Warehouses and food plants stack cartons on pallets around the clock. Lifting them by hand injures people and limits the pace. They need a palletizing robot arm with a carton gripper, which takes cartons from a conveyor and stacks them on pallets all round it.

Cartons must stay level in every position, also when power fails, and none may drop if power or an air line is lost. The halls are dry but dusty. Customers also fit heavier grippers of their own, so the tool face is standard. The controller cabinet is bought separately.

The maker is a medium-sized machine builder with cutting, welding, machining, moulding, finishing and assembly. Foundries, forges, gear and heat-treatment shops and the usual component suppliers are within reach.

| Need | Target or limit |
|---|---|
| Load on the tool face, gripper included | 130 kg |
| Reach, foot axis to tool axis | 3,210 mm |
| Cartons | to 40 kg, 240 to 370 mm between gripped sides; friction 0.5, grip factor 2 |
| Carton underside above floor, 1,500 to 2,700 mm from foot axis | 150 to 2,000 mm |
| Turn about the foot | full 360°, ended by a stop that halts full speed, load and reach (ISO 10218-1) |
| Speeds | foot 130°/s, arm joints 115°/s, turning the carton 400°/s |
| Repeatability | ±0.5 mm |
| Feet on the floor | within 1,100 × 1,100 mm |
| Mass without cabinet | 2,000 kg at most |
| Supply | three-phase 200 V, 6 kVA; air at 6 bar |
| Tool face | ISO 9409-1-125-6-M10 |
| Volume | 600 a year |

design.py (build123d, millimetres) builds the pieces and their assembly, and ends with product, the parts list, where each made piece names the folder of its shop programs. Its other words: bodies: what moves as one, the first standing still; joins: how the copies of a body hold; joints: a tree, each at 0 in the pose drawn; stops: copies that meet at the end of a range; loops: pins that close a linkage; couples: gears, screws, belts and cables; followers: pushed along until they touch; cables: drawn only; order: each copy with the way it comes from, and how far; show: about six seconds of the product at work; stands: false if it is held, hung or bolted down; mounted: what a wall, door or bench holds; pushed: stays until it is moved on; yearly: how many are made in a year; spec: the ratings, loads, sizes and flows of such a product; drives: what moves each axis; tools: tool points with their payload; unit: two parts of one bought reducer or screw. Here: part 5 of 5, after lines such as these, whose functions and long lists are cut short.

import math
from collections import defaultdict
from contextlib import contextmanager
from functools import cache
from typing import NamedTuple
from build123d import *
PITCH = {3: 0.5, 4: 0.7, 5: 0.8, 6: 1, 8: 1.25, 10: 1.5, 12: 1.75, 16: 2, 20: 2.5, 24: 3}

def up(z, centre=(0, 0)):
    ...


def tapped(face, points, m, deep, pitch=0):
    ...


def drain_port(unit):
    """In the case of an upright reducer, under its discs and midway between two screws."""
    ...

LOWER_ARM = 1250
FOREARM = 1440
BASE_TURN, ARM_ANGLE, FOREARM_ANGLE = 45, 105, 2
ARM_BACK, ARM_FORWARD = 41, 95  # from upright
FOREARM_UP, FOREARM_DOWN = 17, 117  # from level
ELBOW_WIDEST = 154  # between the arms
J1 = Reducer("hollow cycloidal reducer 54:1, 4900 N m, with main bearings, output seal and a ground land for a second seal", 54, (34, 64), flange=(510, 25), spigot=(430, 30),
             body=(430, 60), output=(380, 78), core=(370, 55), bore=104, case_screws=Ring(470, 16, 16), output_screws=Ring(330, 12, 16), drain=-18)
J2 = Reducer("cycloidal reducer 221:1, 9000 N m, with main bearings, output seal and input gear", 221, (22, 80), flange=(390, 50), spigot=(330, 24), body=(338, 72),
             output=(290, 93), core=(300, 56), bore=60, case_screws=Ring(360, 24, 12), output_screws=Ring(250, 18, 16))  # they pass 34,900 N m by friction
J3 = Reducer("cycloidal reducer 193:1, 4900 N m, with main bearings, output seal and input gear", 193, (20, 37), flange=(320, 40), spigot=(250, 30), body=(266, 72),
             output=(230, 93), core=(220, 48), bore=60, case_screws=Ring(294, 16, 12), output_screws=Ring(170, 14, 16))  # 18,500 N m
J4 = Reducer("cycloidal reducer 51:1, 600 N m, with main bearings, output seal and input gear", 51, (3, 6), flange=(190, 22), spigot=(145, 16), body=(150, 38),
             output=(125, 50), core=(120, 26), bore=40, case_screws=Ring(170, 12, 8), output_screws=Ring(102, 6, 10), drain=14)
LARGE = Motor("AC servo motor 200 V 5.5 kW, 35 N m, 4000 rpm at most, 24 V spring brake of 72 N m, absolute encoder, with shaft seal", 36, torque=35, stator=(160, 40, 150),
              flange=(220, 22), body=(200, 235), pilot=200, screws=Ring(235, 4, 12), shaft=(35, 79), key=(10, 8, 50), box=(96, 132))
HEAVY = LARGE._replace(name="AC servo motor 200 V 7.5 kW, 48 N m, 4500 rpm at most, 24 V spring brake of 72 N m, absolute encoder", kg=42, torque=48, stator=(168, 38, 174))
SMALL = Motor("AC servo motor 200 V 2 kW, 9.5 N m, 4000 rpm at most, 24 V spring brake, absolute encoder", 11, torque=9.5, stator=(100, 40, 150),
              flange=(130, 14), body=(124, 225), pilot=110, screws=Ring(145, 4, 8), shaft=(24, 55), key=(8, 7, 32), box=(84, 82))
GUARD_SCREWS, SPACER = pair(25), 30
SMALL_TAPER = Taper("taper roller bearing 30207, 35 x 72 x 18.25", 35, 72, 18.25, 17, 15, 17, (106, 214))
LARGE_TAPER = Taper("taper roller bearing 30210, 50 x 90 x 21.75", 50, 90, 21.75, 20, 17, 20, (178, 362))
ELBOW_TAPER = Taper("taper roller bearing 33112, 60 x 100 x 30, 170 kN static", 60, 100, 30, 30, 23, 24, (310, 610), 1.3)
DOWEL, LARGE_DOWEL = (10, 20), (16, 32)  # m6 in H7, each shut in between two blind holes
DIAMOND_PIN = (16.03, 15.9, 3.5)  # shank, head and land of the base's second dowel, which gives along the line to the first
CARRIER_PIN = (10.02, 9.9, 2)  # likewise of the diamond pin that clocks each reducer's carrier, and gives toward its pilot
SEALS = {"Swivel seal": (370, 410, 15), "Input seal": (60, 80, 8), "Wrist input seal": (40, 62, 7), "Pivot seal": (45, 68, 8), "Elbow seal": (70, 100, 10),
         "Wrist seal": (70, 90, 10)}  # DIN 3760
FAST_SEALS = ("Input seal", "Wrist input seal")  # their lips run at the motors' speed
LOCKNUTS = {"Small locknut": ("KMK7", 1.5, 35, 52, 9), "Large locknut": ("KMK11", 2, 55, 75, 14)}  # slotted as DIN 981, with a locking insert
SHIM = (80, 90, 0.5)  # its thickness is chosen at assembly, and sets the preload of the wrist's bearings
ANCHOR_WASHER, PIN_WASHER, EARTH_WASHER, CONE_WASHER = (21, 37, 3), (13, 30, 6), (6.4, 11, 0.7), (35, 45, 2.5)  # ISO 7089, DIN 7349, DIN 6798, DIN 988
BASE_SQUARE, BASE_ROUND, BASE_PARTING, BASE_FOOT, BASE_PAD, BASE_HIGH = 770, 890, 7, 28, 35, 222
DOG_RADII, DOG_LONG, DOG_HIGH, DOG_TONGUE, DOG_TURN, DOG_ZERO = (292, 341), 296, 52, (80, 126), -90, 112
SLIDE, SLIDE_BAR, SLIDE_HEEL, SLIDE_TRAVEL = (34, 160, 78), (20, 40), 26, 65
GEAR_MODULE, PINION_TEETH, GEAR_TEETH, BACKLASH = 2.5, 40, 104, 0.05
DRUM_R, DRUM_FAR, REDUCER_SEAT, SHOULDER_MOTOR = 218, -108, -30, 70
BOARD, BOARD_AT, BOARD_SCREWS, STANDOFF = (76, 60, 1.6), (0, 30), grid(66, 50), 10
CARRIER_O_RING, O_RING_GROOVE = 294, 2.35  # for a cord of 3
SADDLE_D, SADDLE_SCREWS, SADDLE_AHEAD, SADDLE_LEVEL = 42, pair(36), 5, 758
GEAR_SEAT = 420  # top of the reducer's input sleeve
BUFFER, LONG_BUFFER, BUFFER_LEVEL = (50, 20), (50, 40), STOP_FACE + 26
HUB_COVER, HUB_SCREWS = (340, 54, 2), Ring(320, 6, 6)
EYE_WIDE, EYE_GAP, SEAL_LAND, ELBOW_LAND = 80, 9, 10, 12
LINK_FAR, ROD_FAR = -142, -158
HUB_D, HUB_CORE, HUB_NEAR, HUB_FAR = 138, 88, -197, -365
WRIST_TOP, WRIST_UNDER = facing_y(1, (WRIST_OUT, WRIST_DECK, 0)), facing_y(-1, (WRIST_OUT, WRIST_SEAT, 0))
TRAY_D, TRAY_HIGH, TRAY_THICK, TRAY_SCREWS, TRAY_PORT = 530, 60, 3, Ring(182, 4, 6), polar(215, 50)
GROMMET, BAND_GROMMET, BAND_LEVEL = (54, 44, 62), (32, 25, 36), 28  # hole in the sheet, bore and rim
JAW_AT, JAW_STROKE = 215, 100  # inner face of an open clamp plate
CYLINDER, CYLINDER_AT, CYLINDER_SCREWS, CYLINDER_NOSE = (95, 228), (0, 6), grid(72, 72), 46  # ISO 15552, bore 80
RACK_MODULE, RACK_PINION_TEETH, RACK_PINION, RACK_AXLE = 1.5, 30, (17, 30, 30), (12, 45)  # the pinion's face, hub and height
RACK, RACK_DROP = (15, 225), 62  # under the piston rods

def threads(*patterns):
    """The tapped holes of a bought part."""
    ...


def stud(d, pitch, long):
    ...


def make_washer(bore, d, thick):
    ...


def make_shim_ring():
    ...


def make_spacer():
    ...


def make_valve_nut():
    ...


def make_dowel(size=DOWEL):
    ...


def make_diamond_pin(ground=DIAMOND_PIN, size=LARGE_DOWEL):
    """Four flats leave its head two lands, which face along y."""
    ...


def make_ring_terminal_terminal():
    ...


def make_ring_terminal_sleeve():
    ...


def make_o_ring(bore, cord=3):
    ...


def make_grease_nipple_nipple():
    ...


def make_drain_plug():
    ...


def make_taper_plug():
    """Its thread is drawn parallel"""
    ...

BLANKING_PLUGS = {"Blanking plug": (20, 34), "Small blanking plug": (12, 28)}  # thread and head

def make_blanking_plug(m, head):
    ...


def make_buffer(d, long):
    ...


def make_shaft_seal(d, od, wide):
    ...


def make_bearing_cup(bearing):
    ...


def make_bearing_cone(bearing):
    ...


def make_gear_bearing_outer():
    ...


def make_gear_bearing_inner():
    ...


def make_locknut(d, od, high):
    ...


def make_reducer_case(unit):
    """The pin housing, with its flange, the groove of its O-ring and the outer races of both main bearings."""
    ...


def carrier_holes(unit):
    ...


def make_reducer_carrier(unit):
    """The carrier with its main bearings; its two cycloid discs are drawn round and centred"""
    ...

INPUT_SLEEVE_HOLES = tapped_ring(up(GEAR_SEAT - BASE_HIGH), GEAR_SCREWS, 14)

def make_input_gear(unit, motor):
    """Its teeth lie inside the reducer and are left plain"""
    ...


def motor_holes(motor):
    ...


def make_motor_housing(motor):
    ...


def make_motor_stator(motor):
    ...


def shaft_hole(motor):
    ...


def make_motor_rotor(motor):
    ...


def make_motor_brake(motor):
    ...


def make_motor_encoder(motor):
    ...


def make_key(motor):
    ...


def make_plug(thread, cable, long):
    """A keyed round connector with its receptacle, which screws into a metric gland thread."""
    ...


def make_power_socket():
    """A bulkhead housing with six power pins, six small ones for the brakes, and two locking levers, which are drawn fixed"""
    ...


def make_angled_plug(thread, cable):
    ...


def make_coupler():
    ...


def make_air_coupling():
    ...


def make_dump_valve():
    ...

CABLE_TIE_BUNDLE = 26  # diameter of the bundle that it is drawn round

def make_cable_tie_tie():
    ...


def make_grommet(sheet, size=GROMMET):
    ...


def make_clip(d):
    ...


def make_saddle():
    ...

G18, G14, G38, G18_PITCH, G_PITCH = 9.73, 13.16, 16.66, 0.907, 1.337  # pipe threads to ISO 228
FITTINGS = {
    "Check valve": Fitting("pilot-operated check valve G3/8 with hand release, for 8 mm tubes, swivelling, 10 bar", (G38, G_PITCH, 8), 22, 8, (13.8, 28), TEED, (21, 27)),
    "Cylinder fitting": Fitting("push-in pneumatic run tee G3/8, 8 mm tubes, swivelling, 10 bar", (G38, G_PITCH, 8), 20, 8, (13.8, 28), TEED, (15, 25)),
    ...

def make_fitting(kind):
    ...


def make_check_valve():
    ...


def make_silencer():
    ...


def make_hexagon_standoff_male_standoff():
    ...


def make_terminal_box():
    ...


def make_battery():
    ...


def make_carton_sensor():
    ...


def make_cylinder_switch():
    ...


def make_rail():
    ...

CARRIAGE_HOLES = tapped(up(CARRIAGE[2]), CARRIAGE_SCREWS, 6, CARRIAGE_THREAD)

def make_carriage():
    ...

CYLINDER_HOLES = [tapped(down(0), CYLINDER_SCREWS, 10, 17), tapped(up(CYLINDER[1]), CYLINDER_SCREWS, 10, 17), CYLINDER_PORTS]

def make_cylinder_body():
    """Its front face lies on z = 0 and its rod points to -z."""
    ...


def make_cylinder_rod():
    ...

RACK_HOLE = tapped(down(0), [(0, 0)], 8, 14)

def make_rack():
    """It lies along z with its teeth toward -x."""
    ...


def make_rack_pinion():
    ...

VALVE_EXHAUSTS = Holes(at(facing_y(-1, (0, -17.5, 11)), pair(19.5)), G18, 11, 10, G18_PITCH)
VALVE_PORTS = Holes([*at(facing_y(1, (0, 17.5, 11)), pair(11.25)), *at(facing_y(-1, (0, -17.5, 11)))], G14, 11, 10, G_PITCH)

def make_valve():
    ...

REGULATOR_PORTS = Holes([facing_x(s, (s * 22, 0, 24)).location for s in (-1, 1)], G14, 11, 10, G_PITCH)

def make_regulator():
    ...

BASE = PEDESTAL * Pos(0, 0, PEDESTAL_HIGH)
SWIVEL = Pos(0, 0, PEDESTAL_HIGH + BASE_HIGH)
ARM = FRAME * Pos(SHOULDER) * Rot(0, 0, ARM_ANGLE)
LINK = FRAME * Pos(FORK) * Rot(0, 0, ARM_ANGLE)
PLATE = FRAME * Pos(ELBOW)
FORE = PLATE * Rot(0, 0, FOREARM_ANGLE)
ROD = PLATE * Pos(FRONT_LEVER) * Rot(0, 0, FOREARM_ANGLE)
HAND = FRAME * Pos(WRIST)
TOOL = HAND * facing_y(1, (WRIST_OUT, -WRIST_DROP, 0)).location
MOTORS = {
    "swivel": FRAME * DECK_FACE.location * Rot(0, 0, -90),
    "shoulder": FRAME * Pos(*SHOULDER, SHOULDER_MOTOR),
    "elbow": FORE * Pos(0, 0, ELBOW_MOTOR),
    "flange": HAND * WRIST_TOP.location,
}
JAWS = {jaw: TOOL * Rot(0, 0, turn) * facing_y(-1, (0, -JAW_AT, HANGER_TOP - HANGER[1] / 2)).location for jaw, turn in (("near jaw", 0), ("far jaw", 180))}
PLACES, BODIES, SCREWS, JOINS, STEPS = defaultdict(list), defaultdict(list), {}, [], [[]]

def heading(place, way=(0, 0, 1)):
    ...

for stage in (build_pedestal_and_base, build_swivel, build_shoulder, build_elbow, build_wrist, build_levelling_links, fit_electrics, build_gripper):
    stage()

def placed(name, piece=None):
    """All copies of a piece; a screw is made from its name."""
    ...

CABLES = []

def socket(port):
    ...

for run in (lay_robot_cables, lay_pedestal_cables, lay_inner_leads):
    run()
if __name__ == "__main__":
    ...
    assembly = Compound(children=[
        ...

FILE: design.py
        *placed("Small diamond pin", make_diamond_pin(CARRIER_PIN, DOWEL)),  # Small diamond pin
        *placed("Dowel", make_dowel()),  # Dowel
        *placed("Gear bearing outer", make_gear_bearing_outer()),  # Gear bearing outer
        *placed("Gear bearing inner", make_gear_bearing_inner()),  # Gear bearing inner
        *placed("Carrier O-ring", make_o_ring(CARRIER_O_RING)),  # Carrier O-ring
        *placed("Sleeve O-ring", make_o_ring(75)),  # Sleeve O-ring
        *placed("Grease nipple", make_grease_nipple_nipple()),  # Grease nipple
        *placed("Drain plug", make_drain_plug()),  # Drain plug
        *placed("Taper plug", make_taper_plug()),  # Taper plug
        *placed("Blanking plug", make_blanking_plug(*BLANKING_PLUGS["Blanking plug"])),  # Blanking plug
        *placed("Small blanking plug", make_blanking_plug(*BLANKING_PLUGS["Small blanking plug"])),  # Small blanking plug
        *placed("Clip 35", make_clip(35)),  # Clip 35
        *placed("Saddle clip", make_saddle()),  # Saddle clip
        *placed("Motor O-ring", make_o_ring(205)),  # Motor O-ring
        *placed("Large motor housing", make_motor_housing(LARGE)),  # Large motor housing
        *placed("Large motor stator", make_motor_stator(LARGE)),  # Large motor stator
        *placed("Large motor brake", make_motor_brake(LARGE)),  # Large motor brake
        *placed("Large motor encoder", make_motor_encoder(LARGE)),  # Large motor encoder
        *placed("Large motor rotor", make_motor_rotor(LARGE)),  # Large motor rotor
        *placed("Large key", make_key(LARGE)),  # Large key
        *placed("Shoulder motor housing", make_motor_housing(HEAVY)),  # Shoulder motor housing
        *placed("Shoulder motor stator", make_motor_stator(HEAVY)),  # Shoulder motor stator
        *placed("Shoulder motor brake", make_motor_brake(HEAVY)),  # Shoulder motor brake
        *placed("Shoulder motor encoder", make_motor_encoder(HEAVY)),  # Shoulder motor encoder
        *placed("Shoulder motor rotor", make_motor_rotor(HEAVY)),  # Shoulder motor rotor
        *placed("Input seal", make_shaft_seal(*SEALS["Input seal"])),  # Input seal
        *placed("Shoulder O-ring", make_o_ring(J2.spigot[0] + 5)),  # Shoulder O-ring
        *placed("Shoulder reducer case", make_reducer_case(J2)),  # Shoulder reducer case
        *placed("Shoulder reducer carrier", make_reducer_carrier(J2)),  # Shoulder reducer carrier
        *placed("Buffer", make_buffer(*BUFFER)),  # Buffer
        *placed("Long buffer", make_buffer(*LONG_BUFFER)),  # Long buffer
        *placed("Shoulder input gear", make_input_gear(J2, HEAVY)),  # Shoulder input gear
        *placed("Elbow O-ring", make_o_ring(J3.spigot[0] + 5)),  # Elbow O-ring
        *placed("Elbow reducer case", make_reducer_case(J3)),  # Elbow reducer case
        *placed("Elbow reducer carrier", make_reducer_carrier(J3)),  # Elbow reducer carrier
        *placed("Elbow input gear", make_input_gear(J3, LARGE)),  # Elbow input gear
        *placed("Wrist input seal", make_shaft_seal(*SEALS["Wrist input seal"])),  # Wrist input seal
        *placed("Wrist O-ring", make_o_ring(J4.spigot[0] + 5)),  # Wrist O-ring
        *placed("Wrist reducer case", make_reducer_case(J4)),  # Wrist reducer case
        *placed("Wrist reducer carrier", make_reducer_carrier(J4)),  # Wrist reducer carrier
        *placed("Wrist seal", make_shaft_seal(*SEALS["Wrist seal"])),  # Wrist seal
        *placed("Large bearing cup", make_bearing_cup(LARGE_TAPER)),  # Large bearing cup
        *placed("Large bearing cone", make_bearing_cone(LARGE_TAPER)),  # Large bearing cone
        *placed("Shim ring", make_shim_ring()),  # Shim ring
        *placed("Pin washer", make_washer(*PIN_WASHER)),  # Pin washer
        *placed("Cone washer", make_washer(*CONE_WASHER)),  # Cone washer
        *placed("Pivot seal", make_shaft_seal(*SEALS["Pivot seal"])),  # Pivot seal
        *placed("Small bearing cup", make_bearing_cup(SMALL_TAPER)),  # Small bearing cup
        *placed("Small bearing cone", make_bearing_cone(SMALL_TAPER)),  # Small bearing cone
        *placed("Small locknut", make_locknut(*LOCKNUTS["Small locknut"][2:])),  # Small locknut
        *placed("Elbow seal", make_shaft_seal(*SEALS["Elbow seal"])),  # Elbow seal
        *placed("Elbow bearing cup", make_bearing_cup(ELBOW_TAPER)),  # Elbow bearing cup
        *placed("Elbow bearing cone", make_bearing_cone(ELBOW_TAPER)),  # Elbow bearing cone
        *placed("Large locknut", make_locknut(*LOCKNUTS["Large locknut"][2:])),  # Large locknut
        *placed("Small motor housing", make_motor_housing(SMALL)),  # Small motor housing
        *placed("Small motor stator", make_motor_stator(SMALL)),  # Small motor stator
        *placed("Small motor brake", make_motor_brake(SMALL)),  # Small motor brake
        *placed("Small motor encoder", make_motor_encoder(SMALL)),  # Small motor encoder
        *placed("Small motor rotor", make_motor_rotor(SMALL)),  # Small motor rotor
        *placed("Small key", make_key(SMALL)),  # Small key
        *placed("Wrist input gear", make_input_gear(J4, SMALL)),  # Wrist input gear
        *placed("Power socket", make_power_socket()),  # Power socket
        *placed("Signal socket", make_plug(25, 22, 32)),  # Signal socket
        *placed("Cabinet plug", make_plug(20, 12, 60)),  # Cabinet plug
        *placed("Air bulkhead", make_fitting(FITTINGS["Air bulkhead"])),  # Air bulkhead
        *placed("Clip 50", make_clip(50)),  # Clip 50
        *placed("Earth terminal", make_ring_terminal_terminal()),  # Earth terminal
        *placed("Earth terminal sleeve", make_ring_terminal_sleeve()),  # Earth terminal sleeve
        *placed("Earth washer", make_washer(*EARTH_WASHER)),  # Earth washer
        *placed("Battery", make_battery()),  # Battery
        *placed("Standoff", make_hexagon_standoff_male_standoff()),  # Standoff
        *placed("Spacer", make_spacer()),  # Spacer
        *placed("Clip 25", make_clip(25)),  # Clip 25
        *placed("Hub grommet", make_grommet(HUB_COVER[2])),  # Hub grommet
        *placed("Harness coupler", make_coupler()),  # Harness coupler
        *placed("Air coupling", make_air_coupling()),  # Air coupling
        *placed("Clip 12", make_clip(12)),  # Clip 12
        *placed("Cable tie", make_cable_tie_tie()),  # Cable tie
        *placed("Power plug", make_plug(32, 17, 105)),  # Power plug
        *placed("Signal plug", make_plug(20, 8, 60)),  # Signal plug
        *placed("Angled power plug", make_angled_plug(32, 14)),  # Angled power plug
        *placed("Angled signal plug", make_angled_plug(20, 8)),  # Angled signal plug
        *placed("Tray grommet", make_grommet(TRAY_THICK)),  # Tray grommet
        *placed("Band grommet", make_grommet(TRAY_THICK, BAND_GROMMET)),  # Band grommet
        *placed("Dump valve", make_dump_valve()),  # Dump valve
        *placed("Rail", make_rail()),  # Rail
        *placed("Clip 18", make_clip(18)),  # Clip 18
        *placed("Rack axle", make_dowel(RACK_AXLE)),  # Rack axle
        *placed("Rack", make_rack()),  # Rack
        *placed("Rack pinion", make_rack_pinion()),  # Rack pinion
        *placed("Cylinder body", make_cylinder_body()),  # Cylinder body
        *placed("Cylinder rod", make_cylinder_rod()),  # Cylinder rod
        *placed("Cylinder switch", make_cylinder_switch()),  # Cylinder switch
        *placed("Carriage", make_carriage()),  # Carriage
        *placed("Check valve", make_check_valve()),  # Check valve
        *placed("Cylinder fitting", make_fitting(FITTINGS["Cylinder fitting"])),  # Cylinder fitting
        *placed("Valve", make_valve()),  # Valve
        *placed("Silencer", make_silencer()),  # Silencer
        *placed("Forked fitting", make_fitting(FITTINGS["Forked fitting"])),  # Forked fitting
        *placed("Angled fitting", make_fitting(FITTINGS["Angled fitting"])),  # Angled fitting
        *placed("Valve nut", make_valve_nut()),  # Valve nut
        *placed("Terminal box", make_terminal_box()),  # Terminal box
        *placed("Regulator", make_regulator()),  # Regulator
        *placed("Straight fitting", make_fitting(FITTINGS["Straight fitting"])),  # Straight fitting
        *placed("Carton sensor", make_carton_sensor()),  # Carton sensor
        *placed("Countersunk screw M5x16"),  # Countersunk screw M5x16
        *placed("Cap screw M3x6"),  # Cap screw M3x6
        *placed("Cap screw M4x10"),  # Cap screw M4x10
        *placed("Cap screw M4x30"),  # Cap screw M4x30
        *placed("Cap screw M4x35"),  # Cap screw M4x35
        *placed("Cap screw M5x16"),  # Cap screw M5x16
        *placed("Cap screw M5x40"),  # Cap screw M5x40
        *placed("Cap screw M6x12"),  # Cap screw M6x12
        *placed("Earth screw M6x12"),  # Earth screw M6x12
        *placed("Cap screw M6x16"),  # Cap screw M6x16
        *placed("Cap screw M6x20"),  # Cap screw M6x20
        *placed("Cap screw M6x25"),  # Cap screw M6x25
        *placed("Cap screw M8x16"),  # Cap screw M8x16
        *placed("Cap screw M8x20"),  # Cap screw M8x20
        *placed("Cap screw M8x25"),  # Cap screw M8x25
        *placed("Cap screw M8x30"),  # Cap screw M8x30
        *placed("Cap screw M8x40"),  # Cap screw M8x40
        *placed("Cap screw M8x45"),  # Cap screw M8x45
        *placed("Cap screw M8x55"),  # Cap screw M8x55
        *placed("Cap screw M8x60"),  # Cap screw M8x60
        *placed("Cap screw M8x130"),  # Cap screw M8x130
        *placed("Cap screw M10x25"),  # Cap screw M10x25
        *placed("Cap screw M10x30"),  # Cap screw M10x30
        *placed("Cap screw M10x35"),  # Cap screw M10x35
        *placed("Cap screw M12x35"),  # Cap screw M12x35
        *placed("Cap screw M12x40"),  # Cap screw M12x40
        *placed("Cap screw M12x65"),  # Cap screw M12x65
        *placed("Cap screw M12x70"),  # Cap screw M12x70
        *placed("Painted screw M16x50"),  # Painted screw M16x50
        *placed("Cap screw M16x55"),  # Cap screw M16x55
        *placed("Cap screw M16x80"),  # Cap screw M16x80
        *placed("Cap screw M16x160"),  # Cap screw M16x160
        *placed("Cap screw M20x65"),  # Cap screw M20x65
        *placed("Button screw M5x10"),  # Button screw M5x10
        *placed("Button screw M6x8"),  # Button screw M6x8
        *placed("Button screw M6x10"),  # Button screw M6x10
        *placed("Button screw M6x40"),  # Button screw M6x40
    ])

# ================================================================ The product
CREAM, GREY, BLACK, BLACKENED, BRIGHT, ANODISED = "#d6d5ae paint", "#9a9b94 paint", "black paint", "blackened steel", "ground steel", "anodised aluminium"
MADE = {
    ("ductile iron", CREAM): ["Base", "Swivel frame", "Lower arm", "Elbow plate"],
    ("ductile iron", BLACK): ["Swivel dog"],
    ("aluminium A356", CREAM): ["Forearm", "Wrist housing", "Rear link", "Upper rod"],  # solution-treated and aged to T6
    ("mild steel S235", GREY): ["Pedestal foot", "Pedestal leg", "Pedestal side rail", "Pedestal cross rail", "Pedestal top"],
    ("mild steel S235", CREAM): ["Hub cover"],
    ("mild steel S235", "#3c3e46 paint"): ["Rear cover", "Connector panel"],
    ("mild steel S235", BLACK): ["Battery cover", "Oval cover", "Cap lid", "Harness stay", "Harness mast", "Loop bracket", "Coupler bracket", "Guide bracket", "Wrist bracket",
                                 "Shoulder guard", "Elbow guard", "Wrist guard", "Valve bracket"],
    ("mild steel S235", BLACKENED): ["Pinion washer", "Sleeve retainer", "Pin keeper", "Cylinder bridge"],
    ("structural steel S355", BLACK): ["Switch bracket"],
    ("steel C45", CREAM): ["Stop block"],
    ("steel C45", BLACKENED): ["Pivot cap", "Open cap", "Large cap", "Tool flange", "Cable sleeve", "Pivot spacer", "Front cap", "Elbow cap", "Cone spacer", "Elbow cone spacer"],
    ("alloy steel 42CrMo4", BRIGHT): ["Pivot pin", "Fork pin", "Fork sleeve", "Wrist shaft", "Wrist spacer", "Trunnion"],
    ("case-hardening steel 16MnCr5", BRIGHT): ["Centre gear", "Swivel pinion"],
    ("aluminium 6061-T6", ANODISED): ["Gripper neck", "Gripper bed", "End plate", "Rod block", "Rack guide", "Hanger", "Clamp plate", "Hose guide"],
    ("aluminium 5052-H32", "aluminium"): ["Tray floor", "Tray band"],
    ("rubber NBR", "black rubber"): ["Clamp pad"],
    ("FR4", "green plastic"): ["Backup board"],
    ("alloy steel 42CrMo4", BLACKENED): ["Stop slide"],
    ("stainless steel 304", CREAM): ["Stretch link"],  # annealed plate, which stretches by 45% before it breaks
}
PIECES = {name: {"folder": name.lower().replace(" ", "_"), "material": material, "finish": finish} for (material, finish), names in MADE.items() for name in names}
MOTOR_SIZES = {"Large": LARGE, "Shoulder": HEAVY, "Small": SMALL}


def buy(name, what, material, finish, grams, tapping=()):
    PIECES[name] = {"bought": what, "material": material, "finish": finish, "grams": round(grams, 1)} | ({"threads": tapping} if tapping else {})


def list_bought_parts():
    """Cap screws are of grade 12.9. All but the earth screw go in with medium thread locker; plugs, nipples and fittings with sealant."""
    for name, (standard, m, long) in SCREWS.items():
        PIECES[name] = {"bought": f"{standard} M{m}x{long}", "finish": CREAM if name.startswith("Painted") else "zinc steel" if name.startswith(("Countersunk", "Earth")) else BLACKENED}
    PIECES.update({"Anchor washer": {"bought": "ISO7089 M20", "finish": BLACKENED}, "Dowel": {"bought": "ISO2338 10x20"},
                   "Motor O-ring": {"bought": "ORING 205x3"}, "Sleeve O-ring": {"bought": "ORING 75x3"}, "Carrier O-ring": {"bought": f"ORING {CARRIER_O_RING}x3"},
                   "Rack axle": {"bought": "ISO2338 {}x{}".format(*RACK_AXLE)}, "Valve nut": {"bought": "ISO10511 M4"}})
    buy("Large dowel", "hardened dowel pin {} m6 x {}, steel, ISO 8734".format(*LARGE_DOWEL), "bearing steel 100Cr6", BRIGHT, 50)
    for name, size, ground, grams in (("Diamond pin", LARGE_DOWEL, DIAMOND_PIN, 40), ("Small diamond pin", DOWEL, CARRIER_PIN, 9)):
        buy(name, "hardened and ground diamond dowel pin {} r6 x {}, head {}, lands {}, steel".format(*size, *ground[1:]), "bearing steel 100Cr6", BRIGHT, grams)
    for name, unit in (("Swivel", J1), ("Shoulder", J2), ("Elbow", J3), ("Wrist", J4)):
        PIECES[f"{name} O-ring"] = {"bought": f"ORING {unit.spigot[0] + 5}x3"}
        buy(f"{name} reducer case", unit.name, "steel", CREAM if unit is J1 else BLACKENED, 1000 * unit.kg[0], threads(drain_port(unit)) if unit.drain else ())
        buy(f"{name} reducer carrier", unit.name, "steel", BRIGHT, 1000 * unit.kg[1], threads(carrier_holes(unit)[0]))
        if unit is J1:
            buy("Swivel reducer input", unit.name, "steel", BRIGHT, 5000, threads(INPUT_SLEEVE_HOLES))
        else:
            buy(f"{name} input gear", unit.name, "steel", BRIGHT, 1300 if unit is J4 else 1500)
    for size, motor in MOTOR_SIZES.items():
        buy(f"{size} motor housing", motor.name, "aluminium", BLACK, 250 * motor.kg, threads(*motor_holes(motor)))
        buy(f"{size} motor stator", motor.name, "electrical steel and copper", "copper", 380 * motor.kg)
        buy(f"{size} motor rotor", motor.name, "steel", BRIGHT, 230 * motor.kg, threads(shaft_hole(motor)))
        buy(f"{size} motor brake", motor.name, "steel", "zinc steel", 120 * motor.kg)
        buy(f"{size} motor encoder", motor.name, "aluminium", BLACK, 20 * motor.kg)
        if motor is not HEAVY:
            buy(f"{size} key", "parallel key DIN 6885 A {} x {} x {}".format(*motor.key), "steel C45", BRIGHT, math.prod(motor.key) * 0.0075)
    for size, bearing in (("Elbow", ELBOW_TAPER), ("Large", LARGE_TAPER), ("Small", SMALL_TAPER)):
        for part, grams in zip(("cup", "cone"), bearing.grams):
            buy(f"{size} bearing {part}", bearing.name, "bearing steel 100Cr6", BRIGHT, grams)
    for part, grams in (("outer", 70), ("inner", 82)):
        buy(f"Gear bearing {part}", "deep groove ball bearing 61816, 80 x 100 x 10, 13 kN", "bearing steel", BRIGHT, grams)
    for name, size in SEALS.items():
        rubber = "FKM" if name in FAST_SEALS else "NBR"
        buy(name, "rotary shaft seal {} x {} x {}, type A, {}".format(*size, rubber.lower()), f"rubber {rubber}", "black rubber", (size[1] ** 2 - size[0] ** 2) * size[2] / 500)
    for name, (series, pitch, d, od, high) in LOCKNUTS.items():
        buy(name, f"self-locking bearing locknut {series}, M{d}x{pitch}", "steel", BRIGHT, d * high / 4, [{"male": False, "d": d, "pitch": pitch, "from": [0, 0, 0], "to": [0, 0, high]}])
    for d in (12, 18, 25, 35, 50):
        buy(f"Clip {d}", f"rubber-lined harness clip for {d} mm, with a long leg for one M6 screw", "steel", "zinc steel", d * 0.7)
    buy("Saddle clip", f"saddle clip for {SADDLE_D} mm, with a slit rubber insert and two feet for M6 screws, black", "steel", BLACK, 36)
    for name, what, d, grams in (("Signal socket", "26 pins, 60 V 5 A", 25, 100), ("Power plug", "6 pins, 250 V 100 A", 32, 300),
                                 ("Signal plug", "10 pins, 60 V 3 A", 20, 70), ("Angled power plug", "angled, 6 pins, 250 V 80 A", 32, 260),
                                 ("Angled signal plug", "angled, 10 pins, 60 V 3 A", 20, 70)):
        buy(name, f"keyed round connector, {what}", "aluminium", BLACK, grams, stud(d, 1.5, 8))
    buy("Harness coupler", "in-line keyed round connector, 19 pins, 60 V 5 A", "aluminium", BLACK, 240)
    buy("Cabinet plug", "keyed round cable plug, 12 pins, 60 V 5 A", "aluminium", BLACK, 70)
    buy("Power socket", "heavy-duty rectangular connector, size 24B, keyed, with two locking levers, 6 x 100 A + 6 x 16 A + earth, 690 V", "aluminium", GREY, 520)
    buy("Eye bolt", "eye bolt DIN580 M20, 1200 kg, steel C15E, zinc-plated", "forged steel C15E", "zinc steel", 440, stud(20, 2.5, 30))
    buy("Grease nipple", "grease nipple M10x1, DIN 71412 A, straight", "zinc steel", "zinc steel", 6, stud(10, 1, 5.5))
    buy("Drain plug", "screw plug DIN908 M10x1, steel, hexagon socket 5", "mild steel S235", "zinc steel", 7, stud(10, 1, 8))
    buy("Taper plug", "taper screw plug DIN906 M10x1, steel, hexagon socket 5", "mild steel S235", BLACKENED, 4, stud(10, 1, 8))
    for name, (m, _) in BLANKING_PLUGS.items():
        buy(name, f"threaded blanking plug M{m}, hexagon socket 8", "pa66", "black plastic", 0.45 * m, stud(m, PITCH[m], 12))
    for name, (d, long) in (("Buffer", BUFFER), ("Long buffer", LONG_BUFFER)):
        buy(name, f"stop buffer {d} x {long}, solid polyurethane 92 Shore A, one stud M10 x 10", "polyurethane rubber", "black rubber", 40 + 2.4 * long, stud(10, 1.5, 10))
    buy("Cone washer", "support washer DIN 988 S {} x {} x {}, hardened and ground".format(*CONE_WASHER), "spring steel", BRIGHT, 12)
    buy("Pin washer", "heavy washer DIN 7349 {} x {} x {}, hardened".format(*PIN_WASHER), "steel", BLACKENED, 27)
    buy("Earth washer", "serrated lock washer DIN 6798 A 6.4, zinc-plated", "spring steel", "zinc steel", 0.4)
    buy("Standoff", "male-female hexagon standoff M3 x 10 + 6, 5.5 across flats, brass", "brass", "brass", 2,
        [{"male": True, "d": 3, "pitch": 0.5, "from": [0, 0, -0.75], "to": [0, 0, -6]}, *threads(tapped(up(STANDOFF), [(0, 0)], 3, 6))])
    buy("Spacer", f"aluminium round spacer M6 x {SPACER}, plain, outside 12", "aluminium", BLACK, 7)
    buy("Shim ring", "bearing shim ring {} x {} x {}, steel".format(*SHIM), "steel", BRIGHT, 5)
    buy("Earth terminal", "crimp ring terminal M6, yellow, 4-6 mm2", "copper, tinned", "tin", 1.9)
    buy("Earth terminal sleeve", PIECES["Earth terminal"]["bought"], "pvc", "yellow plastic", 0.2)
    buy("Rack", "round rack, module {}, {} x {}, one end tapped M8".format(RACK_MODULE, *RACK), "steel C45", BLACKENED, 280, threads(RACK_HOLE))
    buy("Rack pinion", f"spur gear, module {RACK_MODULE}, {RACK_PINION_TEETH} teeth, with hub and sintered bush", "steel C45", BLACKENED, 250)
    buy("Battery", "encoder battery pack 3.6 V, three primary ER6 cells with fuse, lead and plug", "ABS", "black plastic", 85)
    buy("Zone switch", "inductive safety switch 24 V, two channels, flush face 18, on within 8 mm, safely off beyond 12 mm", "PBT", "black plastic", 320)
    buy("Junction box", "junction box 195 x 280 x 115 with terminals and glands, 24 V", "ABS", "#a9a99c plastic", 1500)
    buy("Terminal box", "terminal box 120 x 80 x 55 with terminals and glands, 24 V", "ABS", "#b9b7b0 plastic", 260)
    buy("Carton sensor", "photoelectric carton sensor 24 V", "aluminium", "aluminium", 180)
    buy("Cylinder switch", "magnetic cylinder switch 24 V for a T-slot, with its clamp screw", "PBT", "black plastic", 8)
    buy("Rail", "profile rail 25, 640 long, with two long carriages, 32.7 kN", "bearing steel", BRIGHT, 2050)
    buy("Carriage", PIECES["Rail"]["bought"], "bearing steel", BRIGHT, 690, threads(CARRIAGE_HOLES))
    buy("Cylinder body", "double-acting pneumatic profile cylinder, bore 80, stroke 100, 3016 N at 6 bar", "aluminium", "#55565a paint", 2600, threads(*CYLINDER_HOLES))
    nose = -CYLINDER_NOSE - JAW_STROKE
    buy("Cylinder rod", PIECES["Cylinder body"]["bought"], "chromed steel C45", "chrome", 1150, [{"male": True, "d": 20, "pitch": 1.5, "from": [0, 0, nose], "to": [0, 0, nose - 40]}])
    buy("Valve", "pneumatic solenoid valve 5/2, bistable with two coils, G1/4, 24 V DC 3 W", "aluminium", "aluminium", 290, threads(VALVE_PORTS, VALVE_EXHAUSTS))
    buy("Silencer", "flat sintered exhaust silencer G1/8", "brass", "brass", 6, stud(G18, G18_PITCH, 6))
    buy("Regulator", "air regulator G1/4 with back flow, gauge and 24 V pressure switch, 10 bar", "aluminium", "aluminium", 380, threads(REGULATOR_PORTS))
    for name, kind in FITTINGS.items():
        buy(name, kind.name, "brass", "nickel", 2.2 * kind.thread[0], stud(*kind.thread))
    buy("Cable tie", f"nylon harness strap 7.6 x 200, 540 N, closed round {CABLE_TIE_BUNDLE} mm", "pa66", "white plastic", 3)
    buy("Air coupling", "in-line quick coupling with non-return valve for 12 mm air tube, 10 bar", "brass", "nickel", 90)
    buy("Dump valve", "in-line hand slide valve 3/2 for 12 mm air tube, venting, 10 bar", "PBT", "black plastic", 45)
    for name, sheet, (hole, bore, _) in (("Hub", HUB_COVER[2], GROMMET), ("Tray", TRAY_THICK, GROMMET), ("Band", TRAY_THICK, BAND_GROMMET)):
        buy(f"{name} grommet", f"harness grommet {hole} x {bore} for {sheet} mm sheet", "rubber", "black rubber", 12)


def hinge(name, on, moves, place, way=(0, 0, 1), **more):
    return {"name": name, "type": "hinge", "on": on, "moves": moves, "at": place.position, "axis": heading(place, way), **more}


def servo(joint, size, number, ratio, rated, speed):
    """The motor's rated torque through its gearing at 85%, or what the reducer bears if that is less."""
    through = min(round(0.85 * MOTOR_SIZES[size].torque * ratio), rated)
    return {"joint": joint, "by": [f"{size} motor stator-{number}", f"{size} motor rotor-{number}"], "rated": through, "peak": 2.5 * through, "speed": speed, "brake": True}


list_bought_parts()
LEAN = 90 - ARM_ANGLE
ELBOW_NOW = 180 - ARM_ANGLE + FOREARM_ANGLE
ELBOW_RANGE = [ELBOW_WIDEST - FOREARM_UP - FOREARM_DOWN - ELBOW_NOW, ELBOW_WIDEST - ELBOW_NOW]
RACK_FEED = math.radians(RACK_MODULE * RACK_PINION_TEETH / 2)
CLAMPED, OPEN = {"near jaw": 60}, {"near jaw": 0}

product = {
    "name": "Four-axis palletizing robot, 130 kg, with pedestal and carton clamp",
    "yearly": 600,
    "pieces": PIECES,
    "bodies": BODIES,
    "joins": JOINS,
    "joints": [
        # The controller ends each range, and a stop lies a degree or so beyond: the slide for the swivel, buffers for shoulder and elbow.
        # All bear the drives' peak torque, and the swivel's halts the arm from full speed; after a crash they are renewed.
        hinge("swivel", "ground", "frame", SWIVEL, range=[BASE_TURN - DOG_TURN - 360, BASE_TURN - DOG_TURN]),
        {"name": "stop slide", "type": "slide", "on": "ground", "moves": "stop slide", "at": PLACES["Stop slide"][0].position, "axis": heading(BASE, (0, -1, 0)),
         "range": [-SLIDE_TRAVEL, SLIDE_TRAVEL]},
        hinge("shoulder", "frame", "lower arm", ARM * Pos(0, 0, REDUCER_SEAT), (0, 0, -1), range=[-ARM_BACK - LEAN, ARM_FORWARD - LEAN],
              after={"elbow": FOREARM_UP - FOREARM_ANGLE - ARM_BACK - LEAN}),
        # The controller measures the forearm from level, 17 up to 117 down; the range here is the angle between the arms, 20 to 154
        hinge("elbow", "lower arm", "forearm", FORE * Pos(0, 0, REDUCER_SEAT), range=ELBOW_RANGE, after={"shoulder": ELBOW_RANGE[1] + FOREARM_ANGLE - FOREARM_UP}),
        hinge("wrist pivot", "forearm", "wrist", HAND),  # no pivot turns all round: each has the range that its parallelogram gives it
        hinge("flange", "wrist", "flange", HAND * WRIST_UNDER.location, (0, 0, -1), range=[-360, 360]),
        hinge("fork pivot", "frame", "rear link", LINK * Pos(0, 0, LINK_FAR + EYE_WIDE / 2)),
        hinge("plate pivot", "lower arm", "elbow plate", PLATE * Pos(0, 0, (HUB_NEAR + HUB_FAR) / 2)),
        hinge("rod pivot", "elbow plate", "upper rod", ROD * Pos(0, 0, ROD_FAR + EYE_WIDE / 2)),
        hinge("centre gear", "frame", "centre gear", SWIVEL * Pos(0, 0, GEAR_SEAT - BASE_HIGH)),
        *[hinge(f"{joint} rotor", on, f"{joint} rotor", MOTORS[joint]) for joint, on in (("swivel", "frame"), ("shoulder", "frame"), ("elbow", "forearm"), ("flange", "wrist"))],
        *[{"name": jaw, "type": "slide", "on": "flange", "moves": jaw, "at": place.position, "axis": -heading(place), "range": [0, JAW_STROKE]} for jaw, place in JAWS.items()],
        hinge("rack pinion", "flange", "rack pinion", PLACES["Rack pinion"][0]),
    ],
    "stops": [{"joint": jaw, "at": end, "between": [f"Cylinder body-{k}", f"Cylinder rod-{k}"]} for k, jaw in enumerate(JAWS, 1) for end in (0, JAW_STROKE)]
    + [{"joint": "stop slide", "at": end, "between": ["Stop slide-1", "Stretch link-1"]} for end in (-SLIDE_TRAVEL, SLIDE_TRAVEL)],
    "followers": [{"joint": "stop slide", "between": ["Stop slide-1", "Swivel dog-1"], "pushed": True}],
    "loops": [
        {"between": ["rear link", "elbow plate"], "at": (LINK * Pos(LOWER_ARM, 0, LINK_FAR + EYE_WIDE / 2)).position, "axis": [0, 1, 0]},
        {"between": ["upper rod", "wrist"], "at": (ROD * Pos(FOREARM, 0, ROD_FAR + EYE_WIDE / 2)).position, "axis": [0, 1, 0]},
    ],

    "couples": [
        {"follows": "centre gear", "drive": "swivel", "ratio": -J1.ratio, "between": ["Swivel reducer input-1", "Swivel reducer carrier-1"], "unit": True},
        {"follows": "swivel rotor", "drive": "centre gear", "ratio": -GEAR_TEETH / PINION_TEETH, "between": ["Swivel pinion-1", "Centre gear-1"]},
        {"follows": "shoulder rotor", "drive": "shoulder", "ratio": -J2.ratio, "between": ["Shoulder input gear-1", "Shoulder reducer carrier-1"], "unit": True},
        {"follows": "elbow rotor", "drive": "elbow", "ratio": -J3.ratio, "between": ["Elbow input gear-1", "Elbow reducer carrier-1"], "unit": True},
        {"follows": "flange rotor", "drive": "flange", "ratio": J4.ratio, "between": ["Wrist input gear-1", "Wrist reducer carrier-1"], "unit": True},
        {"follows": "rack pinion", "drive": "near jaw", "ratio": 1 / RACK_FEED, "between": ["Rack pinion-1", "Rack-1"]},
        {"follows": "far jaw", "drive": "rack pinion", "ratio": RACK_FEED, "between": ["Rack-2", "Rack pinion-1"]},
    ],
    "drives": [
        servo("swivel", "Large", 1, J1.ratio * GEAR_TEETH / PINION_TEETH, 4900, 130),
        # At full stretch the shoulder holds just under 9,000 N m with 130 kg on the flange, and 8,200 with this gripper and its carton.
        # There the controller lowers its speed to what the motor's power gives.
        servo("shoulder", "Shoulder", 1, J2.ratio, 9000, 115),
        servo("elbow", "Large", 2, J3.ratio, 4900, 115),
        servo("flange", "Small", 1, J4.ratio, 600, 400),
        # The cylinders pull: rated at the regulator's 5 bar, peak at the line's 6 bar.
        # The clamp is rated for cartons to 40 kg: with a friction of 0.5 it holds 2.6 times what they pull when the swivel brakes at its peak from full speed, at full reach.
        *[{"joint": jaw, "by": [f"Cylinder rod-{k}", f"Cylinder body-{k}"], "rated": 2270, "peak": 2720, "speed": 300} for k, jaw in enumerate(JAWS, 1)],
    ],
    "tools": [{"on": "Tool flange-1", "at": TOOL.position, "payload_kg": 130}],
    # The controller's cabinet is left out. Its safety-rated limits of position and speed brake shoulder and elbow ahead of their stops.
    # Its two motor cables and its encoder cable plug straight into the connector panel;
    #   the junction box carries 24 V only, and its two inlet cables end in plugs for the cabinet.
    # Power sockets: four servo amplifiers, three-phase 200 V, on 100 A pins, and four brake outputs, 24 V 1.2 A each, in the same motor cables.
    #   A: swivel and elbow, 28 A rated and 70 A peak each (6 mm2). B: shoulder, 38 A and 96 A (10 mm2), and flange, 11 A and 28 A (2.5 mm2).
    #   The two-channel stop circuit in the cabinet cuts amplifiers, brake outputs and valve coils; the brakes close.
    #   A 30 A breaker feeds the cabinet; each amplifier limits its current, and each 24 V rail has a fuse there.
    #   Earth goes from socket A to a bare boss in the base, by the sockets' housings and their screws to the panel, by the bare soles to the pedestal,
    #   and by a core of each motor cable to that motor's housing and the link that it is bolted to.
    # Signal socket: four encoder inputs, 5 V 0.2 A each, by the encoder cables; the backup board adds 3.6 V from the battery to each while the cabinet is off.
    # Junction box, first inlet: 24 V 2 A, two outputs for the valve's coils, and inputs for the carton sensor, the pressure switch and two cylinder switches,
    #   by the user socket and the arm harness to the gripper's terminal box. A carton is held when sensor and pressure switch are on and both cylinder switches off.
    # Junction box, second inlet: 24 V 0.1 A and two safety inputs for the zone switch, which sees the dog's tongue near either end of the swivel's range.
    # Air bulkhead: 6 bar, by the arm harness and the tray's coil to the dump valve, the regulator, the valve and both cylinders.
    #   Without power the valve stays as it was. A check valve on each cylinder keeps its clamping air in, whichever tube fails, until the opening line pilots it.
    #   For service the dump valve vents the lines, and a button on each check valve the cylinder.
    "cables": CABLES,
    "order": STEPS[0],
    "show": [
        {"move": {"shoulder": 42, "elbow": 4}, "seconds": 1.2},
        {"move": CLAMPED, "seconds": 0.4},
        {"move": {"shoulder": 12, "elbow": 8}, "seconds": 0.9},
        {"move": {"swivel": 100, "flange": -190}, "seconds": 1.4},
        {"move": {"shoulder": 62, "elbow": 30}, "seconds": 1.1},
        {"move": OPEN, "seconds": 0.4},
        {"move": {"shoulder": 15, "elbow": 10}, "seconds": 0.9},
        {"move": {"swivel": 0, "shoulder": 0, "elbow": 0, "flange": 0}, "seconds": 1.4},
    ],
    "stands": False,
    "mounted": [f"Pedestal foot-{k}" for k in range(1, 5)],  # four M20 floor anchors each, which belong to the site
    "spec": {"grams": 1593000, "volts": 200, "watts": 6000, "mates": [["Tool flange-1", "PCD 125"]],
             "loads": [{"on": "Tool flange-1", "newtons": 1275, "way": [0, 0, -1], "at": TOOL.position}],
             "flows": [{"of": "air", "bar": 6, "in": (socket("air") * Pos(0, 0, 22)).position, "out": PLACES["Check valve"][0].position, "bore": 5}]},
}
